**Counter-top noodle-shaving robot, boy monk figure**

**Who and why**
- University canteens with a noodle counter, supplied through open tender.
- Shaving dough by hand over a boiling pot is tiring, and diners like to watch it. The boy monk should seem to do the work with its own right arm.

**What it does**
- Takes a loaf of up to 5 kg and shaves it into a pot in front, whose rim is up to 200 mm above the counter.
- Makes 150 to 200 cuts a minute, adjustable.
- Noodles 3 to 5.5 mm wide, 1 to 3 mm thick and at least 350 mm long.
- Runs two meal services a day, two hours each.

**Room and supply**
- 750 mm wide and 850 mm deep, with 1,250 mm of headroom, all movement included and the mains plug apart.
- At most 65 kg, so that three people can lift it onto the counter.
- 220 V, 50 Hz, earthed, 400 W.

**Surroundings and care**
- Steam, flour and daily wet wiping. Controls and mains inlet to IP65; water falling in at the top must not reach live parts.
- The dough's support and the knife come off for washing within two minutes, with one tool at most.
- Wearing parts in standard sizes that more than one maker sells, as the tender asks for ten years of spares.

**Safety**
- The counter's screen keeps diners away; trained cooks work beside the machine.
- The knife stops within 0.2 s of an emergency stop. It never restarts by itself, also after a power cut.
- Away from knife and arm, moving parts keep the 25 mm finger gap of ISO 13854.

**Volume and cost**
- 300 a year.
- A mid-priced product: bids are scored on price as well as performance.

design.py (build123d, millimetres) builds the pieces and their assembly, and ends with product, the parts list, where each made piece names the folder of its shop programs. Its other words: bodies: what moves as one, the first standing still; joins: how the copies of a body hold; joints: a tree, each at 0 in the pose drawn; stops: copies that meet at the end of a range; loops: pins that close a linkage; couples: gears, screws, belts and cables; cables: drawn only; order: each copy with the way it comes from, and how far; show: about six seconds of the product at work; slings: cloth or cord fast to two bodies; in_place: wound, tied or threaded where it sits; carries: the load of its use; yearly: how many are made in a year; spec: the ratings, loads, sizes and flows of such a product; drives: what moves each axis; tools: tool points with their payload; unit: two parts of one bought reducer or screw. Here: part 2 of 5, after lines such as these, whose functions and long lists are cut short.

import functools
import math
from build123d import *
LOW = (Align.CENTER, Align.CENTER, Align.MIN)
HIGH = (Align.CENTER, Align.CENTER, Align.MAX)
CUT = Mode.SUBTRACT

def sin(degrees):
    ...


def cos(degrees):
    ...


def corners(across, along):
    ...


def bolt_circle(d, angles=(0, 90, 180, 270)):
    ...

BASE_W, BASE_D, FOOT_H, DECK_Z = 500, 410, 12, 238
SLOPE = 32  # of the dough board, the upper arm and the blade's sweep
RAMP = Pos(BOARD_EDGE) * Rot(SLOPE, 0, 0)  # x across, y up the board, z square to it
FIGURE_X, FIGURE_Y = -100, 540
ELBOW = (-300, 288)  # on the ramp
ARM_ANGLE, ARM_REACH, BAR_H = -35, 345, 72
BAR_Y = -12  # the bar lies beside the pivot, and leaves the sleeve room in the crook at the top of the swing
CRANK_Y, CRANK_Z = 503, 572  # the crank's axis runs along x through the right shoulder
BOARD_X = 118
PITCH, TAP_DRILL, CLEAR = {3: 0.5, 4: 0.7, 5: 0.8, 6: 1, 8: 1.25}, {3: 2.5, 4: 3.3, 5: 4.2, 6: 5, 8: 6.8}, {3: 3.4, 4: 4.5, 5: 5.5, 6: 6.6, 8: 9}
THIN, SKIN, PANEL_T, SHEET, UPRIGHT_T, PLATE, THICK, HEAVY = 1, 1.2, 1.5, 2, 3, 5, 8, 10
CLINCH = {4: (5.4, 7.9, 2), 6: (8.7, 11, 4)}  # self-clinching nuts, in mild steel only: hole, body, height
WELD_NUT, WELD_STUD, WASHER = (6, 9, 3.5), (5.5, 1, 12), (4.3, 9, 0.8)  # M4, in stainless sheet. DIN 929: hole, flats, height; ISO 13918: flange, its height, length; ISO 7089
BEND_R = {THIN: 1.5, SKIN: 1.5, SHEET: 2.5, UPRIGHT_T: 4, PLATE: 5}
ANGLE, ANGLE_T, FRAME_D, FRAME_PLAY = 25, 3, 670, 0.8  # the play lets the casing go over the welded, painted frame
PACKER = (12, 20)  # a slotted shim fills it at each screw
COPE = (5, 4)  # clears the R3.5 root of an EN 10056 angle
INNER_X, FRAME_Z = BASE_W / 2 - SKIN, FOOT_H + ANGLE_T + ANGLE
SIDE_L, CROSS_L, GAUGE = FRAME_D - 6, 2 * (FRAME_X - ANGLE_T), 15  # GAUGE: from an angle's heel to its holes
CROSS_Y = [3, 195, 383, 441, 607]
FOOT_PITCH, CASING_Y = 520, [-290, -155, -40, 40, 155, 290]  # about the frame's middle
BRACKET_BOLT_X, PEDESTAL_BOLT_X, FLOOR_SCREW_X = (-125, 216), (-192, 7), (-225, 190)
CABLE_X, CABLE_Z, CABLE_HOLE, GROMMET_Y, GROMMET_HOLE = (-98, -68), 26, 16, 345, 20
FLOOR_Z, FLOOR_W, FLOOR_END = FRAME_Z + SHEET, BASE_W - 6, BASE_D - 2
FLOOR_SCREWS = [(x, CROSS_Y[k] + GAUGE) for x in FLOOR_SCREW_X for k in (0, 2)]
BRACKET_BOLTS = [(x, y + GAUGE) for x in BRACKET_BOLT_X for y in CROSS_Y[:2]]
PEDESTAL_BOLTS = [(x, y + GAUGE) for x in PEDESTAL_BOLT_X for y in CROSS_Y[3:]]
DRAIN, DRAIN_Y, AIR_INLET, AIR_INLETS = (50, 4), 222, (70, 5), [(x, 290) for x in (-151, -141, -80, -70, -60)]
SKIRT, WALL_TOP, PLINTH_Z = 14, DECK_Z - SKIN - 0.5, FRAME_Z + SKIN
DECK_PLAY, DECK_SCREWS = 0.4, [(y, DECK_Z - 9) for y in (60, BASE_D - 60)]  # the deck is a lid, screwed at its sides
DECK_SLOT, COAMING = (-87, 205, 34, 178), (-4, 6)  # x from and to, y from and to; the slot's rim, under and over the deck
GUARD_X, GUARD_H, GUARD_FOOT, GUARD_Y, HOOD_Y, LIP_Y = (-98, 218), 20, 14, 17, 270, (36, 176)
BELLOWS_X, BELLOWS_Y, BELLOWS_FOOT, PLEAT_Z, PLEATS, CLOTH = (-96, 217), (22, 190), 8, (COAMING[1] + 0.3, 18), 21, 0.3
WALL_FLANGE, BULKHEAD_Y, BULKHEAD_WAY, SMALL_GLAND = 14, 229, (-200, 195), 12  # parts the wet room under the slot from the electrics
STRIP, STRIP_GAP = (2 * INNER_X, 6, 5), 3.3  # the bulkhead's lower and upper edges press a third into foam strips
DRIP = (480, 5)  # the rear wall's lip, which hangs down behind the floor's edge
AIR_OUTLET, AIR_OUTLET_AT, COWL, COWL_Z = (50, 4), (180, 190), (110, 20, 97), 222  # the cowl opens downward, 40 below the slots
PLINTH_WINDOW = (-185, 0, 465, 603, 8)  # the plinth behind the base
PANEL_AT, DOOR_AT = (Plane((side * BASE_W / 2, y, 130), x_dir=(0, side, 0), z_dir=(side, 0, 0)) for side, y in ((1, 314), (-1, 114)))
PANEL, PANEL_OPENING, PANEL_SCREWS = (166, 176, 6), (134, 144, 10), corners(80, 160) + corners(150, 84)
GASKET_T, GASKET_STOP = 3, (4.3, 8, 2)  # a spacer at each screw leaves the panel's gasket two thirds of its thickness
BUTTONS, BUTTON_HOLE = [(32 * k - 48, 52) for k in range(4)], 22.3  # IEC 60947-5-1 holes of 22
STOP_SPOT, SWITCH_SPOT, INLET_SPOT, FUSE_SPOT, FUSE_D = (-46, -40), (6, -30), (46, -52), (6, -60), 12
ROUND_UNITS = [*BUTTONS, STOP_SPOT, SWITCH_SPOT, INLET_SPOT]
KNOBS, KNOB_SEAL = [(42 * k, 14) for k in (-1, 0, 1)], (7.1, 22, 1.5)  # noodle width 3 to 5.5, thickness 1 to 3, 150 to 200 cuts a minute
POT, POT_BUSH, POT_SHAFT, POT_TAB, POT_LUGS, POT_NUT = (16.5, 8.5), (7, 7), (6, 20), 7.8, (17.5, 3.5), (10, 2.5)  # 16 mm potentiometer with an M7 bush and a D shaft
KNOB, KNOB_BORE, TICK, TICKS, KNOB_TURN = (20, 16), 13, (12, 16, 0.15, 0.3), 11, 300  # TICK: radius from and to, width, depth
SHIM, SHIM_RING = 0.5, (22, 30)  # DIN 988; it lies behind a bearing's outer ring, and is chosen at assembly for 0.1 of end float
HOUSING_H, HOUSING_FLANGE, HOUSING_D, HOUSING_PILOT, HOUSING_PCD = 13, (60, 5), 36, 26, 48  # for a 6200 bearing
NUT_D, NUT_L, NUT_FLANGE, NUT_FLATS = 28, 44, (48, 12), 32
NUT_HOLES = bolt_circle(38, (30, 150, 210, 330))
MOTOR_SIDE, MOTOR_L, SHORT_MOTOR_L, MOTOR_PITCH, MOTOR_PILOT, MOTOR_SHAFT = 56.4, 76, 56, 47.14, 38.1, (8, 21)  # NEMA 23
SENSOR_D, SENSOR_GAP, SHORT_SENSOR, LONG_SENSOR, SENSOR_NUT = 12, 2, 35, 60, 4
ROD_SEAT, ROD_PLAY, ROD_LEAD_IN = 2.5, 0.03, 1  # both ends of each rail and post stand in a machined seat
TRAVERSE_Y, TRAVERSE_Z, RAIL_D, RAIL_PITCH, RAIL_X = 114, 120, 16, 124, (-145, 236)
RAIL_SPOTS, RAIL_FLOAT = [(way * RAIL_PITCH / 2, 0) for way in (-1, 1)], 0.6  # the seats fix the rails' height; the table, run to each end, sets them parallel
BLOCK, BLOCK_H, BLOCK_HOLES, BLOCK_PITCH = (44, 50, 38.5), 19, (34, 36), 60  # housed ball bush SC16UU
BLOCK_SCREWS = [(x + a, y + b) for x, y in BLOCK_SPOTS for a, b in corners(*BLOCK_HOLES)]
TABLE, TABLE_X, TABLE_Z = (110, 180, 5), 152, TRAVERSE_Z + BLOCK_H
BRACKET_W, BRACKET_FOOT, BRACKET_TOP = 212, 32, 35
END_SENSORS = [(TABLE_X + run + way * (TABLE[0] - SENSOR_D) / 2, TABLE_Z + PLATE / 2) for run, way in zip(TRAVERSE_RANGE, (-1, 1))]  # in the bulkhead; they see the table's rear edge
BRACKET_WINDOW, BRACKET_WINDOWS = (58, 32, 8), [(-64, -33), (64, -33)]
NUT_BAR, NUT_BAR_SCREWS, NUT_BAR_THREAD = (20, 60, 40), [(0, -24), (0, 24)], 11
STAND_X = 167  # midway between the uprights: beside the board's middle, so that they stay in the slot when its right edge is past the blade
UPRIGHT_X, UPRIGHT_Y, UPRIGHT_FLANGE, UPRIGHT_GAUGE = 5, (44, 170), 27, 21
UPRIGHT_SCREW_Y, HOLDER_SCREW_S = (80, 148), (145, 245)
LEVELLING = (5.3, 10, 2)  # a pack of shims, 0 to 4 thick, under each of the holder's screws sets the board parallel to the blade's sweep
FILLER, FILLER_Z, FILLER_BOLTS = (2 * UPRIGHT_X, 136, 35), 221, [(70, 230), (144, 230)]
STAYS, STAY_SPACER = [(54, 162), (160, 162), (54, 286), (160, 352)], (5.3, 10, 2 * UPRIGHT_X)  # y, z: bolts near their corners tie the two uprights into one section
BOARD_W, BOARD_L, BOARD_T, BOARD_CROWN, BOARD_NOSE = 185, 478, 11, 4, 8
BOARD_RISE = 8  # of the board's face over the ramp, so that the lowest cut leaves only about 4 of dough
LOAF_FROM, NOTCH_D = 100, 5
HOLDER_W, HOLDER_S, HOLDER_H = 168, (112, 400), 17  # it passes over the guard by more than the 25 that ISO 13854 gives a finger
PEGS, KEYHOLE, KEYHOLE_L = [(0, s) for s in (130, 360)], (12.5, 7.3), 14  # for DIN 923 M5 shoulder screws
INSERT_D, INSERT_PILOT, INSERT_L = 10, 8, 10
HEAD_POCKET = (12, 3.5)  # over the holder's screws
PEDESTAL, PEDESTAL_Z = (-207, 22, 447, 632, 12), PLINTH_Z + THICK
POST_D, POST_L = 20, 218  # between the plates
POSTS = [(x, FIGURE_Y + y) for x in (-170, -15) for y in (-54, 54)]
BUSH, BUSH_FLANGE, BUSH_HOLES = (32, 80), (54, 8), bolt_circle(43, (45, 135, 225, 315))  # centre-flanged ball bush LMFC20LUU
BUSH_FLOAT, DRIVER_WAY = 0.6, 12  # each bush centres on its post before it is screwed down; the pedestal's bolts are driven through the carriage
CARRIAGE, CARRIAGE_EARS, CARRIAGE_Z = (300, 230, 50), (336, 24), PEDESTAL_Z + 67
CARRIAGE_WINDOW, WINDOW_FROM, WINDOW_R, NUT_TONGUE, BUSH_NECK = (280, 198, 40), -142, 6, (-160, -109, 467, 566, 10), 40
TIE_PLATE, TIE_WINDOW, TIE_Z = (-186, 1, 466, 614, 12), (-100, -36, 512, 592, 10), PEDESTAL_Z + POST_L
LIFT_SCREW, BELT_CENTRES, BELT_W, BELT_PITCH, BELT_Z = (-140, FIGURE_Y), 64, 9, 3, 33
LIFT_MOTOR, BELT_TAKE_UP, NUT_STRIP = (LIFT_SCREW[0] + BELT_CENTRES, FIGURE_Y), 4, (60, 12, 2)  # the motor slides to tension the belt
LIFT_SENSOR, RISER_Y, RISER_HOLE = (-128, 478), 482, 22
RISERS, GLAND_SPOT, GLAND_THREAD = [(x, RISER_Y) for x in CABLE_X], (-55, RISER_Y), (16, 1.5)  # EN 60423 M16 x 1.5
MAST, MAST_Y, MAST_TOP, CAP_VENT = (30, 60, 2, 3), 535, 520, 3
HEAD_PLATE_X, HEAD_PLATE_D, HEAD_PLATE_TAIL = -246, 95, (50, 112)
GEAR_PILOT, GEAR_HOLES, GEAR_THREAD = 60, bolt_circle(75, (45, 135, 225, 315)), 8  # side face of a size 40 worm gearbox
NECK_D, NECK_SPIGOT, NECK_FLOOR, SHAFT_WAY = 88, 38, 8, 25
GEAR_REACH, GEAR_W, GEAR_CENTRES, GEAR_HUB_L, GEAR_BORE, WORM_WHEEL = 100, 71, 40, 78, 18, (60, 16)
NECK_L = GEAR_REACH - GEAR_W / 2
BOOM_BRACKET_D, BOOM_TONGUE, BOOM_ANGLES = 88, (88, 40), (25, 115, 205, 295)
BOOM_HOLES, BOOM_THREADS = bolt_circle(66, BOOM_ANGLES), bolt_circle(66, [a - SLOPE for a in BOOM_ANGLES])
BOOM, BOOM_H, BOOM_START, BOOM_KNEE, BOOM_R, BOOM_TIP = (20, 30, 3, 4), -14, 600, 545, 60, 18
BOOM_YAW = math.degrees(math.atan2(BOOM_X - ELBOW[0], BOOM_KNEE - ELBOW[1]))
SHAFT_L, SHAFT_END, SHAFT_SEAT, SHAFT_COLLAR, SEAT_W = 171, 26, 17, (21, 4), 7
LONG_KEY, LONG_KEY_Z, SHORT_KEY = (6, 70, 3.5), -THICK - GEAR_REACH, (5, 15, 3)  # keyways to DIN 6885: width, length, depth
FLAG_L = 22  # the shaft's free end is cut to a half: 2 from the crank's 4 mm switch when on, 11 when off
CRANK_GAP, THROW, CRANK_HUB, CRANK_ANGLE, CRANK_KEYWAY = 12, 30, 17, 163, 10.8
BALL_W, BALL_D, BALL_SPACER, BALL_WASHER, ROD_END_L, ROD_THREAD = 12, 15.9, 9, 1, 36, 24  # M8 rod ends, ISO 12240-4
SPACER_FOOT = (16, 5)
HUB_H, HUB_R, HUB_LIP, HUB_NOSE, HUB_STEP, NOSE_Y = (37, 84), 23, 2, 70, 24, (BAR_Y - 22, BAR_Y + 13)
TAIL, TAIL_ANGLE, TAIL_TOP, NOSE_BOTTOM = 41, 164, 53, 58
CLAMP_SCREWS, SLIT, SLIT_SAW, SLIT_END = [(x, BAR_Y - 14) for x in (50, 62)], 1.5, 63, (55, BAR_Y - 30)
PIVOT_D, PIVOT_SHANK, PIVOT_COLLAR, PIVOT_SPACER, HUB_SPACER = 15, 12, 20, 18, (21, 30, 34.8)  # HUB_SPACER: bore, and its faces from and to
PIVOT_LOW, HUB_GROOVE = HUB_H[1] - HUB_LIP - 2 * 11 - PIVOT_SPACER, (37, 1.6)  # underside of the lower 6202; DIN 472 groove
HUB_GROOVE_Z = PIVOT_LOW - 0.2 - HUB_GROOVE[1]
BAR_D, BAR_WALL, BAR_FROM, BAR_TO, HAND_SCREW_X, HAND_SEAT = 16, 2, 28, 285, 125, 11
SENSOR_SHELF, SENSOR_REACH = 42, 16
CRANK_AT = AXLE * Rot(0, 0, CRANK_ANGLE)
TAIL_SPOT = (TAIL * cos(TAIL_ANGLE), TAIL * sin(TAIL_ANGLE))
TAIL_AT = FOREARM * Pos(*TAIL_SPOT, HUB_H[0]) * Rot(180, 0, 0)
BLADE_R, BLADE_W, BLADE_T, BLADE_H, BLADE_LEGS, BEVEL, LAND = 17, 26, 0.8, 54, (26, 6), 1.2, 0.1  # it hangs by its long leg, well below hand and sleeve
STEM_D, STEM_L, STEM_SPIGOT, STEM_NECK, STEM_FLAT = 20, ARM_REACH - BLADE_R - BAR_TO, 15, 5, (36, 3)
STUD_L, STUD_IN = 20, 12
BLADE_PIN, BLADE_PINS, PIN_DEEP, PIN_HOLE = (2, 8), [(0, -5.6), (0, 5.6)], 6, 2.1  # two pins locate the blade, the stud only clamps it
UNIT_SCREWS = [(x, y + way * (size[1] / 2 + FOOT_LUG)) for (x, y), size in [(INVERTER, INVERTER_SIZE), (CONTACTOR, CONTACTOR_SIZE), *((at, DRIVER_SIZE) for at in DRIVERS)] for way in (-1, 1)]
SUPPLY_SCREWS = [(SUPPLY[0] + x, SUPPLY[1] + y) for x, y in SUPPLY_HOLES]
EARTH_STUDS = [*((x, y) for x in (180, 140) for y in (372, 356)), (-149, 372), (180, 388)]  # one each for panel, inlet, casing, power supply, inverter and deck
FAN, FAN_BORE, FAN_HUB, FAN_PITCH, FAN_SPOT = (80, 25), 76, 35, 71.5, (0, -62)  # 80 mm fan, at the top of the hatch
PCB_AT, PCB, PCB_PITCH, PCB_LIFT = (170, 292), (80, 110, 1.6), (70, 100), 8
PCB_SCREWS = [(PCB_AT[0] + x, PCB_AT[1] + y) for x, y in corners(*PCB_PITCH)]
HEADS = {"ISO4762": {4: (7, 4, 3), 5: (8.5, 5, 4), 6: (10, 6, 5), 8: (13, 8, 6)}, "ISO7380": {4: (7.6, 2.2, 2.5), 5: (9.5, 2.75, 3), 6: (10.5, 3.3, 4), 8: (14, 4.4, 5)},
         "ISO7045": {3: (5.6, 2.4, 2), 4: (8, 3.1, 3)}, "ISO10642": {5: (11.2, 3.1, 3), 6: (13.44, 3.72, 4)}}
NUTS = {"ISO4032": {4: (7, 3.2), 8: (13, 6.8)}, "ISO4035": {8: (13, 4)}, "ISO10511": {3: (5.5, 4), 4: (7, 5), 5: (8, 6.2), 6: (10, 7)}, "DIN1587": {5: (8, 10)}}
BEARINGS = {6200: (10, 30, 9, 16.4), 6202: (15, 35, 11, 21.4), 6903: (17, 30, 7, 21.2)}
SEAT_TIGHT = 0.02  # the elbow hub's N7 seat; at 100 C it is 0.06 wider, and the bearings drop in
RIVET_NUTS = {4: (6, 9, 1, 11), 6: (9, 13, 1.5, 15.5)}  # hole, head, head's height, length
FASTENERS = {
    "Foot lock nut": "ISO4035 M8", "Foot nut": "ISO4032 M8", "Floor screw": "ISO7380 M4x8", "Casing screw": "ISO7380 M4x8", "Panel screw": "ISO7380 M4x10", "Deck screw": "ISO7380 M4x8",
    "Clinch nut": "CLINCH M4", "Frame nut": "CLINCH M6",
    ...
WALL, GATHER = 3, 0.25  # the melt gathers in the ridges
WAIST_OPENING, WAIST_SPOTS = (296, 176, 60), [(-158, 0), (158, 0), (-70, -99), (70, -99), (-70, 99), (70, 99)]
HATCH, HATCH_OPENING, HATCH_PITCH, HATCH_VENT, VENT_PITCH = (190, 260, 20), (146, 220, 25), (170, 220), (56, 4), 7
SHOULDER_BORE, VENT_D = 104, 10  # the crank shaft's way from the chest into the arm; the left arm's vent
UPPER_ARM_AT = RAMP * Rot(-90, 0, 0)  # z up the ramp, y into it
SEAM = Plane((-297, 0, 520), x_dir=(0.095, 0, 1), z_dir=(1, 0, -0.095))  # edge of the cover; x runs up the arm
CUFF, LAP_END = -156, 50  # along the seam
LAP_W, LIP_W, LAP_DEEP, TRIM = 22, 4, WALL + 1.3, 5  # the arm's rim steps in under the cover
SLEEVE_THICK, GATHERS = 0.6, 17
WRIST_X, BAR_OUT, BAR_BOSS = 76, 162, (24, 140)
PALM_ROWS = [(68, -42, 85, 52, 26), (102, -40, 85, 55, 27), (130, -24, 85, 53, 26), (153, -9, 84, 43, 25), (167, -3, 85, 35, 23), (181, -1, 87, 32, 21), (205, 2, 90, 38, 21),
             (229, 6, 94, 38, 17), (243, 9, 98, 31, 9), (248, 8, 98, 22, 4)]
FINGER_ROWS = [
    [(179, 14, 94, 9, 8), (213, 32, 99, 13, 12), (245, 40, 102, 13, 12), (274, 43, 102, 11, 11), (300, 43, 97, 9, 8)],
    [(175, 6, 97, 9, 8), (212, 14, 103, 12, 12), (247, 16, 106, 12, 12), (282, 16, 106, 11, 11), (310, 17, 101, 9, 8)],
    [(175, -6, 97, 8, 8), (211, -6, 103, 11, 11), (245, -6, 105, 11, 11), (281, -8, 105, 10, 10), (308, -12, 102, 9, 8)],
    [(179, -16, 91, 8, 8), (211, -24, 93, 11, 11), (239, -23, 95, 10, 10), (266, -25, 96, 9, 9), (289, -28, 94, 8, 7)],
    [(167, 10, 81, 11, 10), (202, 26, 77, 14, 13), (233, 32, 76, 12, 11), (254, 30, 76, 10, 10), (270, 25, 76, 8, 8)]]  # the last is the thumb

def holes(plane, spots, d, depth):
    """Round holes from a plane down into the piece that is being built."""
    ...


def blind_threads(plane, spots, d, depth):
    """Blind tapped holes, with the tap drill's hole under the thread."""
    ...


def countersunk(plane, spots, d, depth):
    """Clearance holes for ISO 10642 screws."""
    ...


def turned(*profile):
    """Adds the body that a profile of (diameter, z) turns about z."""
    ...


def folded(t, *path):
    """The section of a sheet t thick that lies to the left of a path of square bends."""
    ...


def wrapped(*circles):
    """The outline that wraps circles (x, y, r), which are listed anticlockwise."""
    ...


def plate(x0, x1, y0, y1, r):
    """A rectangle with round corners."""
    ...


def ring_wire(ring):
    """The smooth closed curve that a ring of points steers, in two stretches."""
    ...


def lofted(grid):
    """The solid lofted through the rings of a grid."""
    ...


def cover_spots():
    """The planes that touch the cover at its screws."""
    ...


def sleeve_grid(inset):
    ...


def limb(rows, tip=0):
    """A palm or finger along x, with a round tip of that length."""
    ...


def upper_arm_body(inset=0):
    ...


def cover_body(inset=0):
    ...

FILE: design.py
def make_upper_arm():
    with BuildPart() as arm:
        add(upper_arm_body())
        add(upper_arm_body(WALL), mode=CUT)
        with BuildSketch(Plane(SEAM.origin, x_dir=SEAM.x_dir, z_dir=-SEAM.y_dir)) as waste:  # cuff and open side
            Polygon((CUFF, 100), (CUFF - 50, 100), (CUFF - 50, -50), (300, -50), (300, -LIP_W), (LAP_END, -LIP_W), (LAP_END, -LAP_W), (CUFF, -LAP_W), align=None)
        extrude(amount=150, both=True, mode=CUT)
        holes(-SEAM.offset(-LAP_W), [(-SEAM).to_local_coords(shoulder_centre())], SHOULDER_BORE, LAP_W + 70)
        for spot in cover_spots():
            holes(spot, [(0, 0)], 6, LAP_DEEP + WALL + 2)
    return arm.part


def shoulder_centre():
    """Where the crank's axis passes the armhole, brought onto the seam."""
    x, y, _ = SEAM.to_local_coords((UPPER_ARM_AT.inverse() * Pos(HEAD_PLATE_X, CRANK_Y, CRANK_Z)).position)
    return SEAM.from_local_coords((x, y, 0))


def make_arm_cover():
    with BuildPart() as cover:
        add(cover_body())
        add(cover_body(WALL), mode=CUT)
        with BuildSketch(Plane(SEAM.origin, x_dir=SEAM.x_dir, z_dir=-SEAM.y_dir)):  # cuff and open side
            Polygon((300, 50), (CUFF - 50, 50), (CUFF - 50, -100), (CUFF, -100), (CUFF, 0), (300, 0), align=None)
        extrude(amount=150, both=True, mode=CUT)
        for spot in cover_spots():
            holes(spot.offset(1), [(0, 0)], 4.5, WALL + 3)
    return cover.part


def fan_screws():
    return shifted(corners(FAN_PITCH, FAN_PITCH), *FAN_SPOT)


def make_hatch():
    """The fan blows in at the motor, and the air leaves by the slots below it."""
    long, wide = HATCH_VENT
    with BuildPart() as hatch:
        with BuildSketch():
            RectangleRounded(*HATCH)
            with Locations((0, 46)), GridLocations(long + 10, VENT_PITCH, 2, 16):
                SlotOverall(long, wide, mode=CUT)
            for k in range(-5, 6):
                with Locations((FAN_SPOT[0], FAN_SPOT[1] + k * VENT_PITCH)):
                    SlotOverall(math.sqrt(FAN_BORE ** 2 - (2 * k * VENT_PITCH) ** 2), wide, mode=CUT)
        extrude(amount=WALL)
        holes(Plane.XY.offset(WALL), corners(*HATCH_PITCH) + fan_screws(), CLEAR[4], WALL)
    return hatch.part


def make_sleeve():
    outer, inner = ([ring_wire(ring) for ring in sleeve_grid(inset)] for inset in (-SLEEVE_THICK, 0))
    cloth = [face for wires in (outer, inner) for face in Solid.make_loft(wires).faces() if face.geom_type != GeomType.PLANE]
    return Solid(Shell([*cloth, *(Face(outer[k], [inner[k]]) for k in (0, -1))])).fix()


def hand_seat(side):
    """The seat of the nut (1) or screw (-1) that cross the stump, both inside the sleeve."""
    return Plane((HAND_SCREW_X, 0, BAR_H + side * HAND_SEAT), x_dir=(0, 1, 0), z_dir=(0, 0, side))


def make_hand():
    with BuildPart() as hand:
        add(lofted(limb(PALM_ROWS)))
        for finger in FINGER_ROWS:
            add(lofted(limb(finger, 8)))
        with BuildSketch(Plane((0, 0, BAR_H), z_dir=(1, 0, 0))):
            Circle(BAR_BOSS[0] / 2)
        extrude(amount=BAR_BOSS[1])
        split(bisect_by=Plane.YZ.offset(WRIST_X))
        holes(Plane((BAR_TO, 0, BAR_H), z_dir=(1, 0, 0)), [(0, 0)], BAR_D + 0.4, BAR_TO)
        block((BAR_OUT, BAR_TO), (-BAR_D / 2 - 0.2, BAR_D / 2 + 0.2), (0, BAR_H), CUT)  # the bar comes out under the palm
        holes(-hand_seat(-1), [(0, 0)], 10, 5)
        holes(hand_seat(1), [(0, 0)], CLEAR[4], 2 * HAND_SEAT)
        with BuildSketch(hand_seat(1)):  # holds the nut
            RegularPolygon(NUTS["ISO10511"][4][0] / 2 + 0.2, 6, major_radius=False)
        extrude(amount=35, mode=CUT)
    return hand.part


# ---- Frame and casing
def make_side_angle():
    with BuildPart() as angle:
        with BuildSketch(Plane.XZ):
            Rectangle(ANGLE, ANGLE, align=Align.MIN)
            with Locations((ANGLE_T, ANGLE_T)):
                Rectangle(ANGLE, ANGLE, align=Align.MIN, mode=CUT)
        extrude(amount=SIDE_L / 2, both=True)
        holes(Plane.XY.offset(ANGLE_T), [(GAUGE, way * FOOT_PITCH / 2) for way in (-1, 1)], CLEAR[8], ANGLE_T)
        holes(Plane.YZ.offset(ANGLE_T), [(y, GAUGE) for y in CASING_Y], CLINCH[4][0], ANGLE_T)
    return angle.part


def make_cross_angle():
    """The leg along z lies on top, the leg along y hangs in front."""
    with BuildPart() as angle:
        with BuildSketch(Plane.YZ):
            Rectangle(ANGLE, ANGLE, align=Align.MIN)
            with Locations((ANGLE_T, ANGLE_T)):
                Rectangle(ANGLE, ANGLE, align=Align.MIN, mode=CUT)
        extrude(amount=CROSS_L / 2, both=True)
        holes(Plane.XZ, [(x, GAUGE) for x in BRACKET_BOLT_X + PEDESTAL_BOLT_X], CLINCH[6][0], ANGLE_T)
        holes(Plane.XZ, [(x, GAUGE) for x in FLOOR_SCREW_X], CLINCH[4][0], ANGLE_T)
        with Locations((-CROSS_L / 2, ANGLE, 0), (CROSS_L / 2, ANGLE, 0)):
            Box(2 * COPE[0], 2 * COPE[1], ANGLE_T, align=LOW, mode=CUT)
        holes(Plane.XY.offset(ANGLE_T), [(x, FRAME_Z - CABLE_Z) for x in CABLE_X], CABLE_HOLE, ANGLE_T)
    return angle.part


def make_floor():
    top = Plane.XY.offset(SHEET)
    with BuildPart() as floor:
        with BuildSketch():
            add(plate(-FLOOR_W / 2, FLOOR_W / 2, CROSS_Y[0], FLOOR_END, 3))
            with Locations((sum(DECK_SLOT[:2]) / 2, TRAVERSE_Y)), GridLocations(16, 0, 17, 1):  # drains under the deck's slot
                SlotOverall(100, 5, rotation=90, mode=CUT)
            with Locations((0, DRAIN_Y)), GridLocations(DRAIN[0] + 10, 0, 8, 1):  # and at the bulkhead's foot
                SlotOverall(*DRAIN, mode=CUT)
            with Locations(*AIR_INLETS):
                SlotOverall(*AIR_INLET, rotation=90, mode=CUT)
        extrude(amount=SHEET)
        holes(top, FLOOR_SCREWS, CLEAR[4], SHEET)
        holes(top, BRACKET_BOLTS, CLEAR[6], SHEET)
        holes(top, SUPPLY_SCREWS, CLEAR[3], SHEET)
        holes(top, [(x, GROMMET_Y) for x in CABLE_X], GROMMET_HOLE, SHEET)
        holes(top, UNIT_SCREWS, CLINCH[4][0], SHEET)
        holes(top, EARTH_STUDS, 4, SHEET)
        holes(top, PCB_SCREWS, 4.2, SHEET)
    return floor.part


def make_wall():
    half = BASE_W / 2
    with BuildPart() as wall:
        extrude(Pos(0, 0, FOOT_H) * folded(SKIN, (-half, BASE_D), (-half, 0), (half, 0), (half, BASE_D)), WALL_TOP - FOOT_H)
        holes(Plane.YZ.offset(half), [(FRAME_D / 2 + y, FOOT_H + GAUGE) for y in CASING_Y[:4]], CLEAR[4], BASE_W)
        for side in (PANEL_AT, DOOR_AT):
            with BuildSketch(side):
                RectangleRounded(*PANEL_OPENING)
            extrude(amount=-SKIN, mode=CUT)
            holes(side, PANEL_SCREWS, WELD_NUT[0], SKIN)
        holes(Plane.YZ.offset(half), DECK_SCREWS, WELD_NUT[0], BASE_W)
    return wall.part


def cross_wall(t, low, high):
    """Adds a wall across the floor, with a flange against each side of the casing."""
    extrude(Pos(0, 0, low) * folded(t, (INNER_X, -WALL_FLANGE), (INNER_X, 0), (-INNER_X, 0), (-INNER_X, -WALL_FLANGE)), high - low)


def make_rear_wall():
    with BuildPart() as wall:
        cross_wall(SKIN, 0, WALL_TOP - FLOOR_Z)
        block((-DRIP[0] / 2, DRIP[0] / 2), (-SKIN, 0), (-DRIP[1], 0))
        with BuildSketch(Plane.XZ):
            with Locations((AIR_OUTLET_AT[0], AIR_OUTLET_AT[1] - FLOOR_Z)), GridLocations(9, 0, 10, 1):
                SlotOverall(*AIR_OUTLET, rotation=90)
        extrude(amount=SKIN, mode=CUT)
    return wall.part


def make_cowl():
    """Its roof is z = 0, the rear wall y = 0. The corners are welded shut."""
    (wide, deep, high), relief, gap = COWL, BEND_R[SKIN] + SKIN + 0.5, 0.3
    x = wide / 2
    with BuildPart() as cowl:
        extrude(Pos(0, 0, -high) * folded(SKIN, (x, 0), (x, deep), (-x, deep), (-x, 0)), high - relief)
        extrude(Plane.YZ * folded(SKIN, (deep, -high), (deep, 0), (0, 0)), x - relief, both=True)
        block((-x, x), (0, deep - relief), (-SKIN, 0))
        for side in (-x, x - SKIN):
            block((side, side + SKIN), (0, deep - relief), (-relief, -SKIN - gap))
    return cowl.part


def make_bulkhead():
    with BuildPart() as bulkhead:
        cross_wall(THIN, STRIP_GAP, DECK_Z - SKIN - STRIP_GAP - FLOOR_Z)
        holes(Plane.XZ.offset(THIN), shifted([BULKHEAD_WAY], 0, -FLOOR_Z), SMALL_GLAND + 0.3, THIN)
        holes(Plane.XZ.offset(THIN), shifted(END_SENSORS, 0, -FLOOR_Z), SENSOR_D + 0.3, THIN)
    return bulkhead.part


def make_deck():
    x, y, relief = BASE_W / 2 + DECK_PLAY + SKIN, BASE_D / 2 + DECK_PLAY + SKIN, BEND_R[SKIN] + SKIN + 0.5
    with BuildPart() as deck:
        extrude(Plane.XZ.offset(-BASE_D / 2) * folded(SKIN, (x, -SKIRT), (x, 0), (-x, 0), (-x, -SKIRT)), y - relief, both=True)
        extrude(Plane.YZ * Pos(BASE_D / 2, 0) * folded(SKIN, (y, -SKIRT), (y, 0), (-y, 0), (-y, -SKIRT)), x - relief, both=True)
        extrude(plate(*DECK_SLOT, BEND_R[SKIN] + SKIN), -SKIN, mode=CUT)
        holes(Plane.YZ.offset(x), shifted(DECK_SCREWS, 0, -DECK_Z), CLEAR[4], 2 * x)
    return deck.part


def make_coaming():
    """Half of the slot's rim, about the slot's middle."""
    x, y = (DECK_SLOT[1] - DECK_SLOT[0]) / 2, (DECK_SLOT[3] - DECK_SLOT[2]) / 2
    with BuildPart() as coaming:
        extrude(folded(SKIN, (x, 0), (x, y), (-x, y), (-x, 0)), COAMING[1] - COAMING[0])
    return coaming.part


def make_guard():
    with BuildPart() as guard:
        section = folded(SKIN, (GUARD_Y - GUARD_FOOT, 0), (GUARD_Y + SKIN, 0), (GUARD_Y + SKIN, GUARD_H - SKIN), (LIP_Y[0], GUARD_H - SKIN))
        extrude(Plane.YZ.offset(GUARD_X[0]) * section, GUARD_X[1] - GUARD_X[0])
    return guard.part


def make_hood():
    with BuildPart() as hood:
        section = folded(SKIN, (LIP_Y[1], GUARD_H - SKIN), (HOOD_Y - SKIN, GUARD_H - SKIN), (HOOD_Y - SKIN, 0), (HOOD_Y + GUARD_FOOT, 0))
        extrude(Plane.YZ.offset(GUARD_X[0]) * section, GUARD_X[1] - GUARD_X[0])
    return hood.part


def make_plinth():
    x, front, low, relief = BASE_W / 2, BASE_D + 0.5, FOOT_H - PLINTH_Z, BEND_R[SKIN] + SKIN + 0.5
    with BuildPart() as plinth:
        extrude(Plane.XZ.offset(-front) * folded(SKIN, (x, low), (x, 0), (-x, 0), (-x, low)), front + relief - FRAME_D)
        extrude(Plane.YZ * folded(SKIN, (FRAME_D, low), (FRAME_D, 0), (front, 0)), x - relief, both=True)
        extrude(plate(*PLINTH_WINDOW), -SKIN, mode=CUT)
        holes(Plane.XY, PEDESTAL_BOLTS, CLEAR[6], SKIN)
        holes(Plane.YZ.offset(x), [(FRAME_D / 2 + y, low + GAUGE) for y in CASING_Y[4:]], CLEAR[4], BASE_W)
    return plinth.part


def make_door():
    with BuildPart() as door:
        with BuildSketch():
            RectangleRounded(*PANEL)
        extrude(amount=PANEL_T)
        holes(Plane.XY.offset(PANEL_T), PANEL_SCREWS, CLEAR[4], PANEL_T)
    return door.part

def panel_blank():
    top = Plane.XY.offset(PANEL_T)
    with BuildPart() as panel:
        add(make_door())
        holes(top, ROUND_UNITS, BUTTON_HOLE, PANEL_T)
        holes(top, [FUSE_SPOT], FUSE_D + 0.3, PANEL_T)
        holes(top, KNOBS, POT_BUSH[0] + 0.3, PANEL_T)
        holes(top, shifted(KNOBS, POT_TAB, 0), 3, PANEL_T)
    return panel.part


def tick_places():
    """On each knob's axis, with x toward a tick of its scale."""
    return [Pos(*knob) * Rot(0, 0, 90 + KNOB_TURN * (k / (TICKS - 1) - 0.5)) for knob in KNOBS for k in range(TICKS)]


def make_panel():
    inner, outer, wide, deep = TICK
    with BuildPart() as panel:
        add(panel_blank())
        with Locations(*tick_places()), Locations((inner, 0, PANEL_T)):
            Box(outer - inner, wide, deep, align=(Align.MIN, Align.CENTER, Align.MAX), mode=CUT)
    return panel.part


def make_panel_gasket():
    """Of closed-cell EPDM, at its free thickness."""
    with BuildPart() as gasket:
        with BuildSketch():
            RectangleRounded(*PANEL)
            RectangleRounded(*PANEL_OPENING, mode=CUT)
        extrude(amount=GASKET_T)
        holes(Plane.XY.offset(GASKET_T), PANEL_SCREWS, GASKET_STOP[1], GASKET_T)
    return gasket.part


def make_controller():
    with BuildPart() as board:
        with BuildSketch():
            RectangleRounded(*PCB[:2], 2)
        extrude(amount=PCB[2])
        holes(Plane.XY.offset(PCB[2]), corners(*PCB_PITCH), 3.2, PCB[2])
    return board.part


# ---- Traverse
@functools.cache
def make_bearing_housing():
    (flange, t), top, seat = HOUSING_FLANGE, HOUSING_H, BEARINGS[6200][1]
    with BuildPart() as housing:
        turned((22, -3), (HOUSING_PILOT - 1.2, -3), (HOUSING_PILOT - 0.2, -2.5), (HOUSING_PILOT - 0.2, 0), (flange - 1, 0), (flange, 0.5), (flange, t - 0.5), (flange - 1, t), (HOUSING_D, t),
               (HOUSING_D, top - 0.5), (HOUSING_D - 1, top), (31, top), (seat, top - 0.5), (seat, top - 9), (22, top - 9))  # seat of a 6200 bearing, H7, which slides in
        holes(Plane.XY.offset(t), bolt_circle(HOUSING_PCD), CLEAR[4], t)
    return housing.part


def housing_seat(plane, x, y, depth):
    holes(plane, [(x, y)], HOUSING_PILOT, depth)
    holes(plane, shifted(bolt_circle(HOUSING_PCD), x, y), 4, depth)


def shifted(spots, x, y):
    return [(a + x, b + y) for a, b in spots]


def rail_seats():
    with BuildSketch() as seats, Locations(*RAIL_SPOTS):
        SlotCenterToCenter(RAIL_FLOAT, RAIL_D + ROD_PLAY)
    return seats.sketch


def make_rail_bracket():
    """Its inner face is x = 0, about the lead screw."""
    low, face = FLOOR_Z - TRAVERSE_Z, Plane.YZ
    with BuildPart() as bracket:
        extrude(Plane.XZ * folded(PLATE, (-PLATE, BRACKET_TOP), (-PLATE, low), (BRACKET_FOOT, low)), BRACKET_W / 2, both=True)
        fillet(bracket.edges().filter_by(Axis.X).group_by(Axis.Z)[-1], 10)
        housing_seat(face, 0, 0, PLATE)
        holes(face, corners(MOTOR_PITCH, MOTOR_PITCH), 5, PLATE)
        holes(face, RAIL_SPOTS, CLEAR[6], PLATE)
        extrude(face * rail_seats(), -ROD_SEAT, mode=CUT)
        with BuildSketch(face), Locations(*BRACKET_WINDOWS):
            RectangleRounded(*BRACKET_WINDOW)
        extrude(amount=-PLATE, mode=CUT)
        holes(Plane.XY.offset(low + PLATE), [(x - RAIL_X[0], y - TRAVERSE_Y) for x, y in BRACKET_BOLTS[:2]], CLEAR[6], PLATE)
    return bracket.part


def guide_rod(d, span, thread):
    length = span + 2 * ROD_SEAT
    with BuildPart() as rod:
        Cylinder(d / 2, length, align=LOW)
        chamfer(rod.edges().filter_by(GeomType.CIRCLE), ROD_LEAD_IN)
        for end in (-Plane.XY, Plane.XY.offset(length)):
            blind_threads(end, [(0, 0)], thread, 2 * thread + 2)
    return rod.part


def make_rail():
    return guide_rod(RAIL_D, RAIL_X[1] - RAIL_X[0], 6)


def upright_screws():
    return [(STAND_X - TABLE_X + way * UPRIGHT_GAUGE, y - TRAVERSE_Y) for way in (-1, 1) for y in UPRIGHT_SCREW_Y]


def make_table():
    top = Plane.XY.offset(PLATE)
    with BuildPart() as table:
        with BuildSketch():
            RectangleRounded(*TABLE)
        extrude(amount=PLATE)
        countersunk(top, BLOCK_SCREWS + NUT_BAR_SCREWS, 5, PLATE)
        holes(top, upright_screws(), 5, PLATE)
    return table.part


def make_nut_bar():
    """About the lead screw, which runs along z; its top is y = BLOCK_H."""
    thick, wide, high = NUT_BAR
    with BuildPart() as bar:
        with Locations((0, BLOCK_H - high / 2, 0)):
            Box(wide, high, thick, align=HIGH)
        holes(Plane.XY, [(0, 0)], NUT_D + 0.1, thick)
        holes(Plane.XY, NUT_HOLES, 5, thick)
        blind_threads(nut_bar_top(), [(y, x) for x, y in NUT_BAR_SCREWS], 5, NUT_BAR_THREAD)
    return bar.part


def nut_bar_top():
    return Plane((0, BLOCK_H, -NUT_BAR[0] / 2), x_dir=(1, 0, 0), z_dir=(0, 1, 0))


def upright_top():
    return Plane(Pos(0, 0, -TABLE_Z - PLATE) * RAMP * Pos(0, 0, BOARD_RISE - BOARD_T - SHEET - LEVELLING[2]))


def make_left_upright():
    """On the table's top, with y as in the product."""
    bend, (front, rear), under = BEND_R[UPRIGHT_T] + UPRIGHT_T, UPRIGHT_Y, upright_top()
    along = lambda y: (y - under.origin.Y - bend * sin(SLOPE)) / cos(SLOPE)
    top = [under.from_local_coords((0, along(y), -bend)) for y in UPRIGHT_Y]
    with BuildPart() as upright:
        with BuildSketch(Plane.YZ.offset(UPRIGHT_X)):
            Polygon((front, bend), (rear, bend), (rear, top[1].Z), (front, top[0].Z), align=None)
        extrude(amount=UPRIGHT_T)
        extrude(Plane.XZ.offset(-front) * folded(UPRIGHT_T, (UPRIGHT_X, bend + 1), (UPRIGHT_X, 0), (UPRIGHT_FLANGE, 0)), front - rear)
        with BuildSketch(Plane(under.location * Plane.XZ.offset(-along(front)).location)):
            add(folded(UPRIGHT_T, (UPRIGHT_FLANGE, 0), (UPRIGHT_X, 0), (UPRIGHT_X, -bend - 1)))
            Rectangle(4 * UPRIGHT_FLANGE, 2 * bend, mode=Mode.INTERSECT)
        extrude(amount=along(front) - along(rear))
        holes(Plane.XY.offset(UPRIGHT_T), [(UPRIGHT_GAUGE, y) for y in UPRIGHT_SCREW_Y], CLEAR[5], UPRIGHT_T)
        holes(under, [(UPRIGHT_GAUGE, s) for s in HOLDER_SCREW_S], 5, UPRIGHT_T)
        holes(Plane.YZ.offset(UPRIGHT_X + UPRIGHT_T), shifted(FILLER_BOLTS + STAYS, 0, -TABLE_Z - PLATE), CLEAR[5], UPRIGHT_T)
    return upright.part


def make_right_upright():
    return mirror(make_left_upright(), Plane.YZ)


def filler_holes():
    return shifted(FILLER_BOLTS, -sum(BELLOWS_Y) / 2, -FILLER_Z - FILLER[2] / 2)


def make_filler():
    with BuildPart() as filler:
        Box(*FILLER)
        holes(Plane.YZ.offset(FILLER[0] / 2), filler_holes(), CLEAR[5], FILLER[0])
    return filler.part


def holder_screws():
    return [(STAND_X - BOARD_X + way * UPRIGHT_GAUGE, s) for way in (-1, 1) for s in HOLDER_SCREW_S]


def make_holder():
    half, (eye, slot) = HOLDER_W / 2, KEYHOLE
    with BuildPart() as holder:
        extrude(Plane.XZ.offset(-HOLDER_S[0]) * folded(SHEET, (half, -HOLDER_H), (half, 0), (-half, 0), (-half, -HOLDER_H)), HOLDER_S[0] - HOLDER_S[1])
        with BuildSketch():
            for x, s in PEGS:  # keyholes: the board slides down into them
                with Locations((x, s + KEYHOLE_L)):
                    Circle(eye / 2)
                SlotCenterPoint((x, s + KEYHOLE_L / 2), (x, s + 0.15), slot)
        extrude(amount=-SHEET, mode=CUT)
        holes(Plane.XY, holder_screws(), CLEAR[5], SHEET)
    return holder.part


def make_board():
    """Of edge-glued staves."""
    half = BOARD_W / 2
    with BuildPart() as board:
        with BuildSketch(Plane.XZ):
            with BuildLine():
                Polyline((-half, BOARD_T), (-half, 0), (half, 0), (half, BOARD_T))
                ThreePointArc((half, BOARD_T), (0, BOARD_T + BOARD_CROWN), (-half, BOARD_T))
            make_face()
        extrude(amount=-BOARD_L)
        fillet(board.edges().filter_by(Axis.Z), 2)
        with BuildSketch(Plane.YZ):  # the lower end runs out thin
            Polygon((0, 0), (BOARD_NOSE, 0), (0, BOARD_NOSE), align=None)
        extrude(amount=half, both=True, mode=CUT)
        with BuildSketch(), Locations(*shifted(holder_screws(), 0, -KEYHOLE_L / 2)):
            SlotCenterToCenter(KEYHOLE_L, HEAD_POCKET[0], rotation=90)
        extrude(amount=HEAD_POCKET[1], mode=CUT)
        holes(-Plane.XY, [(x, -s) for x, s in PEGS], INSERT_PILOT, INSERT_L + 1)
        holes(-Plane.XY, [(x, -LOAF_FROM) for x in (-half, half)], NOTCH_D, BOARD_T + BOARD_CROWN)
    return board.part


# ---- Lift
def make_pedestal():
    top = Plane.XY.offset(THICK)
    with BuildPart() as pedestal:
        with BuildSketch():
            add(plate(*PEDESTAL))
            with Locations(LIFT_MOTOR):
                SlotCenterToCenter(BELT_TAKE_UP, MOTOR_PILOT + 0.5, mode=CUT)
                with GridLocations(MOTOR_PITCH, MOTOR_PITCH, 2, 2):
                    SlotCenterToCenter(BELT_TAKE_UP, 5.8, mode=CUT)
        extrude(amount=THICK)
        holes(top, POSTS, CLEAR[8], THICK)
        holes(top, POSTS, POST_D + ROD_PLAY, ROD_SEAT)
        holes(top, PEDESTAL_BOLTS, CLEAR[6], THICK)
        holes(top, RISERS, RISER_HOLE, THICK)
        housing_seat(top, *LIFT_SCREW, THICK)
        holes(top, [LIFT_SENSOR], SENSOR_D + 0.4, THICK)
    return pedestal.part


def strip_threads():
    return [(way * MOTOR_PITCH / 2, 0) for way in (-1, 1)]


def make_nut_strip():
    """Takes two of the lift motor's screws under the pedestal, so that no nut has to be held."""
    with BuildPart() as strip:
        with BuildSketch():
            RectangleRounded(*NUT_STRIP)
        extrude(amount=PLATE)
        holes(Plane.XY.offset(PLATE), strip_threads(), 5, PLATE)
    return strip.part


def make_post():
    return guide_rod(POST_D, POST_L, 8)


def make_tie_plate():
    top = Plane.XY.offset(PLATE)
    with BuildPart() as tie:
        extrude(plate(*TIE_PLATE) - plate(*TIE_WINDOW), PLATE)
        holes(top, POSTS, CLEAR[8], PLATE)
        holes(Plane.XY.offset(ROD_SEAT), POSTS, POST_D + ROD_PLAY, ROD_SEAT)
        housing_seat(top, *LIFT_SCREW, PLATE)
        holes(top, [LIFT_SENSOR], SENSOR_D + 0.4, PLATE)
        holes(top, RISERS[:1], CABLE_HOLE, PLATE)
        holes(top, [GLAND_SPOT], GLAND_THREAD[0], PLATE)
    return tie.part


def bush_screws():
    return [spot for post in POSTS for spot in shifted(BUSH_HOLES, *post)]


def lift_nut_screws():
    return shifted([(y, x) for x, y in NUT_HOLES], *LIFT_SCREW)


def make_carriage():
    """Solid under the mast; a rim round the window takes the bellows and the shell."""
    top, flange = Plane.XY.offset(THICK), BUSH_FLANGE[0] / 2
    with BuildPart() as carriage:
        with BuildSketch() as window:  # the lift's motor, the cables and the driver for two of the pedestal's bolts pass here
            with Locations((FIGURE_X, FIGURE_Y)):
                RectangleRounded(*CARRIAGE_WINDOW)
            split(bisect_by=Plane.YZ.offset(WINDOW_FROM))
            add(plate(*NUT_TONGUE), mode=CUT)
            for (x, y), side in zip(POSTS[2:], (Align.MAX, Align.MIN)):
                with Locations((x, y)):
                    Circle(flange, mode=CUT)
                with Locations((x - flange, y)):
                    Rectangle(BUSH_NECK, CARRIAGE[1] / 2, align=(Align.MIN, side), mode=CUT)
            offset(amount=-WINDOW_R)
            offset(amount=WINDOW_R)
        with BuildSketch() as outline:
            with Locations((FIGURE_X, FIGURE_Y)):
                RectangleRounded(*CARRIAGE)
                SlotOverall(*CARRIAGE_EARS)
            add(window.sketch, mode=CUT)
        extrude(outline.sketch, THICK)
        holes(top, POSTS, BUSH[0] + BUSH_FLOAT, THICK)
        holes(top, PEDESTAL_BOLTS[:2], DRIVER_WAY, THICK)
        holes(top, [LIFT_SCREW], NUT_D + 0.3, THICK)
        holes(top, bush_screws() + lift_nut_screws(), 5, THICK)
        holes(top, shifted(WAIST_SPOTS, FIGURE_X, FIGURE_Y), CLEAR[6], THICK)
        holes(top, [LIFT_SENSOR], 8, THICK)
    return carriage.part


def box_section(wide, high, wall, r):
    with BuildSketch() as section:
        RectangleRounded(wide, high, r)
        RectangleRounded(wide - 2 * wall, high - 2 * wall, r - wall, mode=CUT)
    return section.sketch


def make_mast():
    with BuildPart() as mast:
        extrude(box_section(*MAST), MAST_TOP - CARRIAGE_Z - THICK)
    return mast.part


def end_cap(section):
    """Welded all round on a tube's end, which it keeps square where a plate laps one wall; vented"""
    wide, high, _, r = section
    with BuildPart() as cap:
        with BuildSketch():
            RectangleRounded(wide, high, r)
        extrude(amount=SHEET)
        holes(Plane.XY.offset(SHEET), [(0, 0)], CAP_VENT, SHEET)
    return cap.part


def make_mast_cap():
    return end_cap(MAST)


# ---- Swing drive; z points out along the crank's axis
def make_head_plate():
    (wide, long), top = HEAD_PLATE_TAIL, Plane.XY.offset(THICK)
    with BuildPart() as head:
        with BuildSketch():
            Circle(HEAD_PLATE_D / 2)
            add(plate(CRANK_Y - MAST_Y - wide / 2, CRANK_Y - MAST_Y + wide / 2, -long, 5, 5))
        extrude(amount=THICK)
        holes(top, [(0, 0)], NECK_SPIGOT + 0.5, THICK)
        countersunk(top, GEAR_HOLES, 6, THICK)
        holes(top, BOOM_THREADS, 6, THICK)
    return head.part


def make_neck():
    """Sits on the gearbox's spigot, and so holds the crank's bearing in line with the hollow shaft."""
    end, floor, seat = -THICK - NECK_L, -THICK - NECK_FLOOR, BEARINGS[6903][1]
    with BuildPart() as neck:
        turned((GEAR_PILOT + 1, end), (NECK_D - 1, end), (NECK_D, end + 0.5), (NECK_D, -THICK - 0.5), (NECK_D - 1, -THICK), (NECK_SPIGOT, -THICK), (NECK_SPIGOT, -1.3), (NECK_SPIGOT - 1, -0.8),
               (seat + 1, -0.8), (seat, -1.3), (seat, -SEAT_W - SHIM), (SHAFT_WAY, -SEAT_W - SHIM),  # seat of a 6903 bearing, H7, shut by the boom's bracket; the shim makes up for the head plate's thickness
               (SHAFT_WAY, floor), (GEAR_PILOT, floor), (GEAR_PILOT, end + 0.5))
        holes(Plane.XY.offset(-THICK), GEAR_HOLES, CLEAR[6], NECK_L)
    return neck.part


def make_boom_bracket():
    (long, wide), middle = BOOM_TONGUE, BOOM_H - (RAMP.inverse() * Pos(0, CRANK_Y, CRANK_Z)).position.Z
    with BuildPart() as bracket:
        with BuildSketch():
            Circle(BOOM_BRACKET_D / 2)
            add(plate(0, long, middle - wide / 2, middle + wide / 2, 5))
        extrude(amount=HEAVY)
        holes(Plane.XY.offset(HEAVY), [(0, 0)], SHAFT_WAY + 2, HEAVY)
        countersunk(Plane.XY.offset(HEAVY), BOOM_HOLES, 6, HEAVY)
    return bracket.part


def boom_lengths():
    """From its start to the bend's corner, and from there to the elbow."""
    return BOOM_START - BOOM_KNEE, (BOOM_KNEE - ELBOW[1]) / cos(BOOM_YAW)


def make_boom():
    lap, reach = boom_lengths()
    out = lambda run: (-run * sin(BOOM_YAW), -lap - run * cos(BOOM_YAW))
    with BuildPart() as boom:
        with BuildLine() as path:
            FilletPolyline((0, 0), (0, -lap), out(reach + BOOM_TIP), radius=BOOM_R)
        sweep(Plane.XZ * box_section(*BOOM), path.wire())
        holes(Plane.XY.offset(BOOM[1] / 2), [out(reach)], PIVOT_SHANK + 0.1, BOOM[1])
    return boom.part


def make_boom_cap():
    return end_cap(BOOM)


def make_pivot_post():
    """z is the height over the ramp, less that of the boom's top."""
    seat, foot = PIVOT_LOW - BOOM_H - BOOM[1] / 2, -BOOM[1] - 3
    groove = seat + 2 * 11 + PIVOT_SPACER
    with BuildPart() as post:
        turned((0, foot), (PIVOT_SHANK - 1, foot), (PIVOT_SHANK, foot + 0.5), (PIVOT_SHANK, 0), (PIVOT_COLLAR, 0), (PIVOT_COLLAR, seat), (PIVOT_D - 0.01, seat),  # two 6202 bearings
               (PIVOT_D - 0.01, groove), (14.3, groove), (14.3, groove + 1.1), (PIVOT_D - 0.01, groove + 1.1), (PIVOT_D - 0.01, groove + 2.8), (PIVOT_D - 1.4, groove + 3.5), (0, groove + 3.5))  # DIN 471 groove
    return post.part


def keyway(plane, z, key):
    wide, long, deep = key
    with BuildSketch(plane.shift_origin(plane.origin + plane.x_dir * z)) as slot:
        SlotOverall(long, wide)
    extrude(slot.sketch, -deep, mode=CUT)


def key_plane(d):
    """Touches the shaft opposite the crank's pin; x runs along the shaft."""
    return Plane((-d / 2, 0, 0), x_dir=(0, 0, 1), z_dir=(-1, 0, 0))


def make_crank_shaft():
    (collar, wide), body, seat = SHAFT_COLLAR, GEAR_BORE - 0.03, SHAFT_SEAT
    with BuildPart() as shaft:
        turned((0, -SHAFT_L), (body - 2, -SHAFT_L), (body, 1 - SHAFT_L), (body, -SEAT_W - wide), (collar, -SEAT_W - wide), (collar, -SEAT_W),
               (seat + 0.01, -SEAT_W), (seat + 0.01, 0),  # a 6903 bearing, k5
               (seat - 0.03, 0.5), (seat - 0.03, SHAFT_END - 0.5), (seat - 1, SHAFT_END), (0, SHAFT_END))
        keyway(key_plane(GEAR_BORE), LONG_KEY_Z, LONG_KEY)
        keyway(key_plane(seat), CRANK_GAP + HEAVY / 2, SHORT_KEY)
        block((-GEAR_BORE, 0), (-GEAR_BORE, GEAR_BORE), (-SHAFT_L, FLAG_L - SHAFT_L), CUT)
    return shaft.part


def spacer(bore, outside, length):
    with BuildPart() as ring:
        turned((bore, 0), (outside - 0.6, 0), (outside, 0.3), (outside, length - 0.3), (outside - 0.6, length), (bore, length))
    return ring.part


def make_crank_spacer():
    return spacer(SHAFT_SEAT + 0.5, SHAFT_COLLAR[0], CRANK_GAP)


def make_pivot_spacer():
    return spacer(PIVOT_D + 0.5, PIVOT_COLLAR, PIVOT_SPACER)


def make_hub_spacer():
    """Stands between the outer rings of the elbow's bearings, and keeps the pivot's spacer in their middle."""
    (bore, face, outside), high = HUB_SPACER, PIVOT_SPACER
    end = [(bore, 1), (face - 1, 1), (face - 1, 0.5), (face, 0), (outside - 0.6, 0), (outside, 0.3)]
    with BuildPart() as ring:
        turned(*end, *((d, high - z) for d, z in end[::-1]))
    return ring.part


def make_ball_spacer():
    """Its foot spreads the bolt's preload; its neck lets the rod end tilt."""
    foot, high = SPACER_FOOT
    with BuildPart() as ring:
        turned((8.1, 0), (foot - 0.6, 0), (foot, 0.3), (foot, high), (11, high + (foot - 11) / 2), (11, BALL_SPACER - 0.3), (10.4, BALL_SPACER), (8.1, BALL_SPACER))
    return ring.part


def make_ball_washer():
    """No wider than the ball's face, so that the rod end can tilt."""
    return ring(8.1, 10.4, BALL_WASHER)


def crank_screw_plane():
    return Plane((-CRANK_HUB, 0, HEAVY / 2), z_dir=(-1, 0, 0))


def make_crank():
    with BuildPart() as crank:
        with BuildSketch():
            add(wrapped((0, 0, CRANK_HUB), (THROW, 0, 10)))
            Circle(SHAFT_SEAT / 2, mode=CUT)
            Rectangle(CRANK_KEYWAY, SHORT_KEY[0], align=(Align.MAX, Align.CENTER), mode=CUT)
        extrude(amount=HEAVY)
        holes(Plane.XY.offset(HEAVY), [(THROW, 0)], 8, HEAVY)
        holes(crank_screw_plane(), [(0, 0)], 5, CRANK_HUB - CRANK_KEYWAY)
    return crank.part


def link_balls():
    """The middles of the rod ends at the crank and at the hub's tail."""
    return (CRANK_AT * Pos(THROW, 0, CRANK_GAP + HEAVY + BALL_SPACER + BALL_W / 2)).position, (TAIL_AT * Pos(0, 0, BALL_SPACER + BALL_W / 2)).position


def link_rod_length():
    crank, tail = link_balls()
    return round((tail - crank).length - 2 * (ROD_END_L - 12))


def make_link_rod():
    end = [(0, 0), (6.4, 0), (8, 0.8), (8, ROD_THREAD - 3), (6.2, ROD_THREAD - 3), (6.2, ROD_THREAD), (9, ROD_THREAD), (10, ROD_THREAD + 0.5)]
    half = link_rod_length() / 2
    with BuildPart() as rod:
        turned(*((d, z - half) for d, z in end), *((d, half - z) for d, z in end[::-1]))
    return rod.part


def hub_outline():
    return wrapped((0, 0, HUB_R), (HUB_NOSE - 5, NOSE_Y[0] + 5, 5), (HUB_NOSE - 5, NOSE_Y[1] - 5, 5), (0, 0, HUB_R), (*TAIL_SPOT, 10))


def bar_mouth():
    return Plane((HUB_NOSE, BAR_Y, BAR_H), z_dir=(1, 0, 0))


def make_elbow_hub():
    """In the forearm's frame."""
    (low, top), seat = HUB_H, BEARINGS[6202][1] - SEAT_TIGHT
    with BuildPart() as hub:
        extrude(Pos(0, 0, low) * hub_outline(), top - low)
        for x, z, align in ((-HUB_STEP, TAIL_TOP, (Align.MAX, Align.CENTER, Align.MIN)), (HUB_STEP, NOSE_BOTTOM, (Align.MIN, Align.CENTER, Align.MAX))):
            with Locations((x, 0, z)):
                Box(HUB_NOSE, 2 * HUB_NOSE, top - low, align=align, mode=CUT)
        holes(Plane.XY.offset(top), [(0, 0)], 30, top - low)
        holes(-Plane.XY.offset(low), [(0, 0)], seat, top - low - HUB_LIP)  # seat of two 6202 bearings
        chamfer(hub.edges().filter_by(GeomType.CIRCLE).filter_by(lambda edge: abs(edge.radius - seat / 2) < 0.01).sort_by(Axis.Z)[0], 0.5)
        holes(-Plane.XY.offset(HUB_GROOVE_Z), [(0, 0)], *HUB_GROOVE)
        holes(Plane.XY.offset(TAIL_TOP), [TAIL_SPOT], 8, TAIL_TOP - low)
        holes(bar_mouth(), [(0, 0)], BAR_D, HUB_NOSE - BAR_FROM)
        holes(bar_mouth(), [(0, 0)], BAR_D - 0.3, HUB_NOSE - BAR_FROM + 0.5)
        holes(Plane.XY.offset(top), CLAMP_SCREWS, CLEAR[5], top - BAR_H)
        holes(Plane.XY.offset(top), CLAMP_SCREWS, 5, top - NOSE_BOTTOM)
        with BuildSketch(Plane.XY.offset(BAR_H)):  # the clamp's slit
            SlotCenterPoint((HUB_NOSE + 5, SLIT_END[1]), SLIT_END, SLIT_SAW)
        extrude(amount=SLIT / 2, both=True, mode=CUT)
    return hub.part


def make_blade_bar():
    with BuildPart() as bar:
        with BuildSketch(Plane.YZ.offset(BAR_FROM)):
            Circle(BAR_D / 2)
            Circle(BAR_D / 2 - BAR_WALL, mode=CUT)
        extrude(amount=BAR_TO - BAR_FROM)
        holes(Plane.XY.offset(BAR_D / 2), [(HAND_SCREW_X, 0)], CLEAR[4], BAR_D)
    return bar.part


def make_stem():
    """Its flat lies toward -x."""
    spigot, end, (long, deep) = BAR_D - 2 * BAR_WALL - 0.2, Plane.XY.offset(STEM_L), STEM_FLAT
    with BuildPart() as stem:
        turned((0, -STEM_SPIGOT), (spigot - 1, -STEM_SPIGOT), (spigot, 0.5 - STEM_SPIGOT), (spigot, 0), (STEM_D, 0), (STEM_D, STEM_L - STEM_NECK), (BAR_D, STEM_L - STEM_NECK),
               (BAR_D, STEM_L - 0.5), (BAR_D - 1, STEM_L), (0, STEM_L))
        block((-STEM_D, deep - STEM_D / 2), (-STEM_D, STEM_D), (STEM_L - long, STEM_L), CUT)
        blind_threads(end, [(0, 0)], 5, STUD_IN + 2)
        holes(end, BLADE_PINS, BLADE_PIN[0], PIN_DEEP)  # H7, for m6 pins
    return stem.part


def blade_seat():
    """The blade's face against the stem, about the stud."""
    return Plane((-BLADE_R, BAR_H - BLADE_H, 0), x_dir=(0, 1, 0), z_dir=(-1, 0, 0))


def blade_blank():
    """A U about z, open toward y."""
    with BuildPart() as blank:
        with BuildSketch():
            for r, mode in ((BLADE_R, Mode.ADD), (BLADE_R - BLADE_T, CUT)):
                SlotCenterPoint((0, BLADE_R), (0, 0), 2 * r, mode=mode)
            for way, leg in zip((-1, 1), BLADE_LEGS):
                with Locations((way * BLADE_R, leg)):
                    Rectangle(2 * BLADE_R, 4 * BLADE_R, align=(Align.CENTER, Align.MIN), mode=CUT)
        extrude(amount=BLADE_W / 2, both=True)
        holes(blade_seat(), [(0, 0)], 5.3, BLADE_T)
        holes(blade_seat(), BLADE_PINS, PIN_HOLE, BLADE_T)
    return blank.part


def make_blade():
    with BuildPart() as blade:
        add(blade_blank())
        for z, r in ((BLADE_W / 2 - BEVEL, BLADE_R - BLADE_T), (BLADE_W / 2, BLADE_R - LAND)):  # the edge is ground from inside
            with BuildSketch(Plane.XY.offset(z)):
                SlotCenterPoint((0, BLADE_R), (0, 0), 2 * r)
        loft(ruled=True, mode=CUT)
    return blade.part


def make_sensor_bracket():
    """Its foot lies on z = 0, about the crank's axis."""
    with BuildPart() as bracket:
        extrude(Plane.XZ * folded(SHEET, (-18, 0), (-SENSOR_SHELF, 0), (-SENSOR_SHELF, -SENSOR_REACH - 12)), 35, both=True)
        holes(Plane.XY, GEAR_HOLES[1:3], CLEAR[6], SHEET)
        holes(Plane.YZ.offset(SHEET - SENSOR_SHELF), [(0, -SENSOR_REACH)], SENSOR_D + 0.4, SHEET)
    return bracket.part


# ---- Bought parts
def hexagon(across, high, z=0, mode=Mode.ADD):
    with BuildSketch(Plane.XY.offset(z)) as section:
        RegularPolygon(across / 2, 6, major_radius=False)
    extrude(section.sketch, high, mode=mode)


def block(x, y, z, mode=Mode.ADD):
    """A box between the two numbers of x, y and z."""
    with Locations((x[0], y[0], z[0])):
        Box(x[1] - x[0], y[1] - y[0], z[1] - z[0], align=Align.MIN, mode=mode)


def ring(bore, outside, length, z=0):
    with BuildPart() as part:
        turned((bore, z), (outside, z), (outside, z + length), (bore, z + length))
    return part.part


@functools.cache
def standard(name):
    kind, size = name.split()
    d, length = (*map(int, size[1:].split("x")), 0)[:2]
    if kind in ("STANDOFF", "STUD"):
        return ring(d, 4.2, length) if kind == "STANDOFF" else ring(0, d, length)
    with BuildPart() as part:
        if kind in HEADS:
            head, high, key = HEADS[kind][d]
            crown = {"ISO4762": [(d, 0), (head, 0), (head, 0.9 * high), (0.9 * head, high)], "ISO10642": [(d, -high), (head, 0)]}.get(
                kind, [(d, 0), (head, 0), (head, 0.2 * high), (0.8 * head, 0.65 * high), (0.45 * head, high)])
            turned((0, -length), (0.8 * d, -length), (d, 0.1 * d - length), *crown, (0, crown[-1][1]))
            hexagon(key, -0.55 * high, crown[-1][1], CUT)
        elif kind == "ISO4026":
            turned((0, -length), (0.77 * d, -length), (d, 0.12 * d - length), (d, 0), (0, 0))
            hexagon(d / 2, -0.35 * length, 0, CUT)
        elif kind == "CLINCH":
            shank, body, high = CLINCH[d]
            turned((d, -0.9), (shank, -0.9), (shank, 0), (body, 0), (body, high), (d, high))
        else:
            across, high = NUTS[kind][d]
            flats = high * {"ISO10511": 0.75, "DIN1587": 0.4}.get(kind, 1)
            hexagon(across, flats)
            if kind == "ISO10511":
                turned((0, flats), (0.94 * across, flats), (0.8 * across, high), (0, high))
            if kind == "DIN1587":
                turned((0, flats), (7.6, flats), (7.6, 7), (6, 8.8), (3, 9.8), (0, high))
            holes(-Plane.XY, [(0, 0)], d, 6.6 if kind == "DIN1587" else high)
    return part.part


def fastener(name):
    return standard(FASTENERS[name])


def make_inner_ring(number):
    bore, _, wide, race = BEARINGS[number]
    with BuildPart() as inner:
        add(ring(bore, race, wide))
        add(ring(bore, race + 2, wide / 3, wide / 3))
    return inner.part


def make_outer_ring(number):
    _, outside, wide, race = BEARINGS[number]
    with BuildPart() as outer:
        add(ring(race + 0.6, outside, wide))
        add(ring(race, race + 2.06, wide / 3 + 0.06, wide / 3 - 0.03), mode=CUT)
    return outer.part


def make_rivet_nut(d):
    hole, head, high, length = RIVET_NUTS[d]
    with BuildPart() as nut:
        turned((d, high - length), (hole, high - length), (hole, 0), (head, 0), (head, high), (1.1 * d, high), (1.1 * d, high - 0.58 * length), (d, high - 0.58 * length))
    return nut.part


def make_weld_nut():
    pilot, across, high = WELD_NUT
    with BuildPart() as nut:
        hexagon(across, high)
        Cylinder(pilot / 2 - 0.05, 0.6, align=HIGH)
        Hole(2)
    return nut.part


def make_weld_stud():
    flange, high, length = WELD_STUD
    with BuildPart() as stud:
        turned((0, 0), (flange, 0), (flange, high), (4, high), (4, length - 0.4), (3.2, length), (0, length))
    return stud.part

def make_packer():
    """About its screw; the slot opens toward y."""
    wide, long = PACKER
    with BuildPart() as packer:
        with BuildSketch():
            add(plate(-wide / 2, wide / 2, -GAUGE, long - GAUGE, 1))
            SlotCenterPoint((0, long), (0, 0), CLEAR[4], mode=CUT)
        extrude(amount=FRAME_PLAY / 2, both=True)
    return packer.part


def make_foot():
    with BuildPart() as foot:
        turned((0, 0), (30, 0), (30, 5), (20, 8), (8, 8), (8, 28), (0, 28))
    return foot.part


def make_grommet():
    with BuildPart() as grommet:
        turned((15, -2), (GROMMET_HOLE - 1, -2), (GROMMET_HOLE + 1.4, 0), (GROMMET_HOLE, 0), (GROMMET_HOLE, SHEET), (25, SHEET), (23, SHEET + 2), (15, SHEET + 2))
    return grommet.part


def make_cable_bush(t, hole=CABLE_HOLE):
    with BuildPart() as bush:
        turned((hole - 2.4, -2), (hole - 0.6, -2), (hole + 1, 0), (hole, 0), (hole, t), (hole + 3, t), (hole + 2, t + 1.5), (hole - 2.4, t + 1.5))
    return bush.part
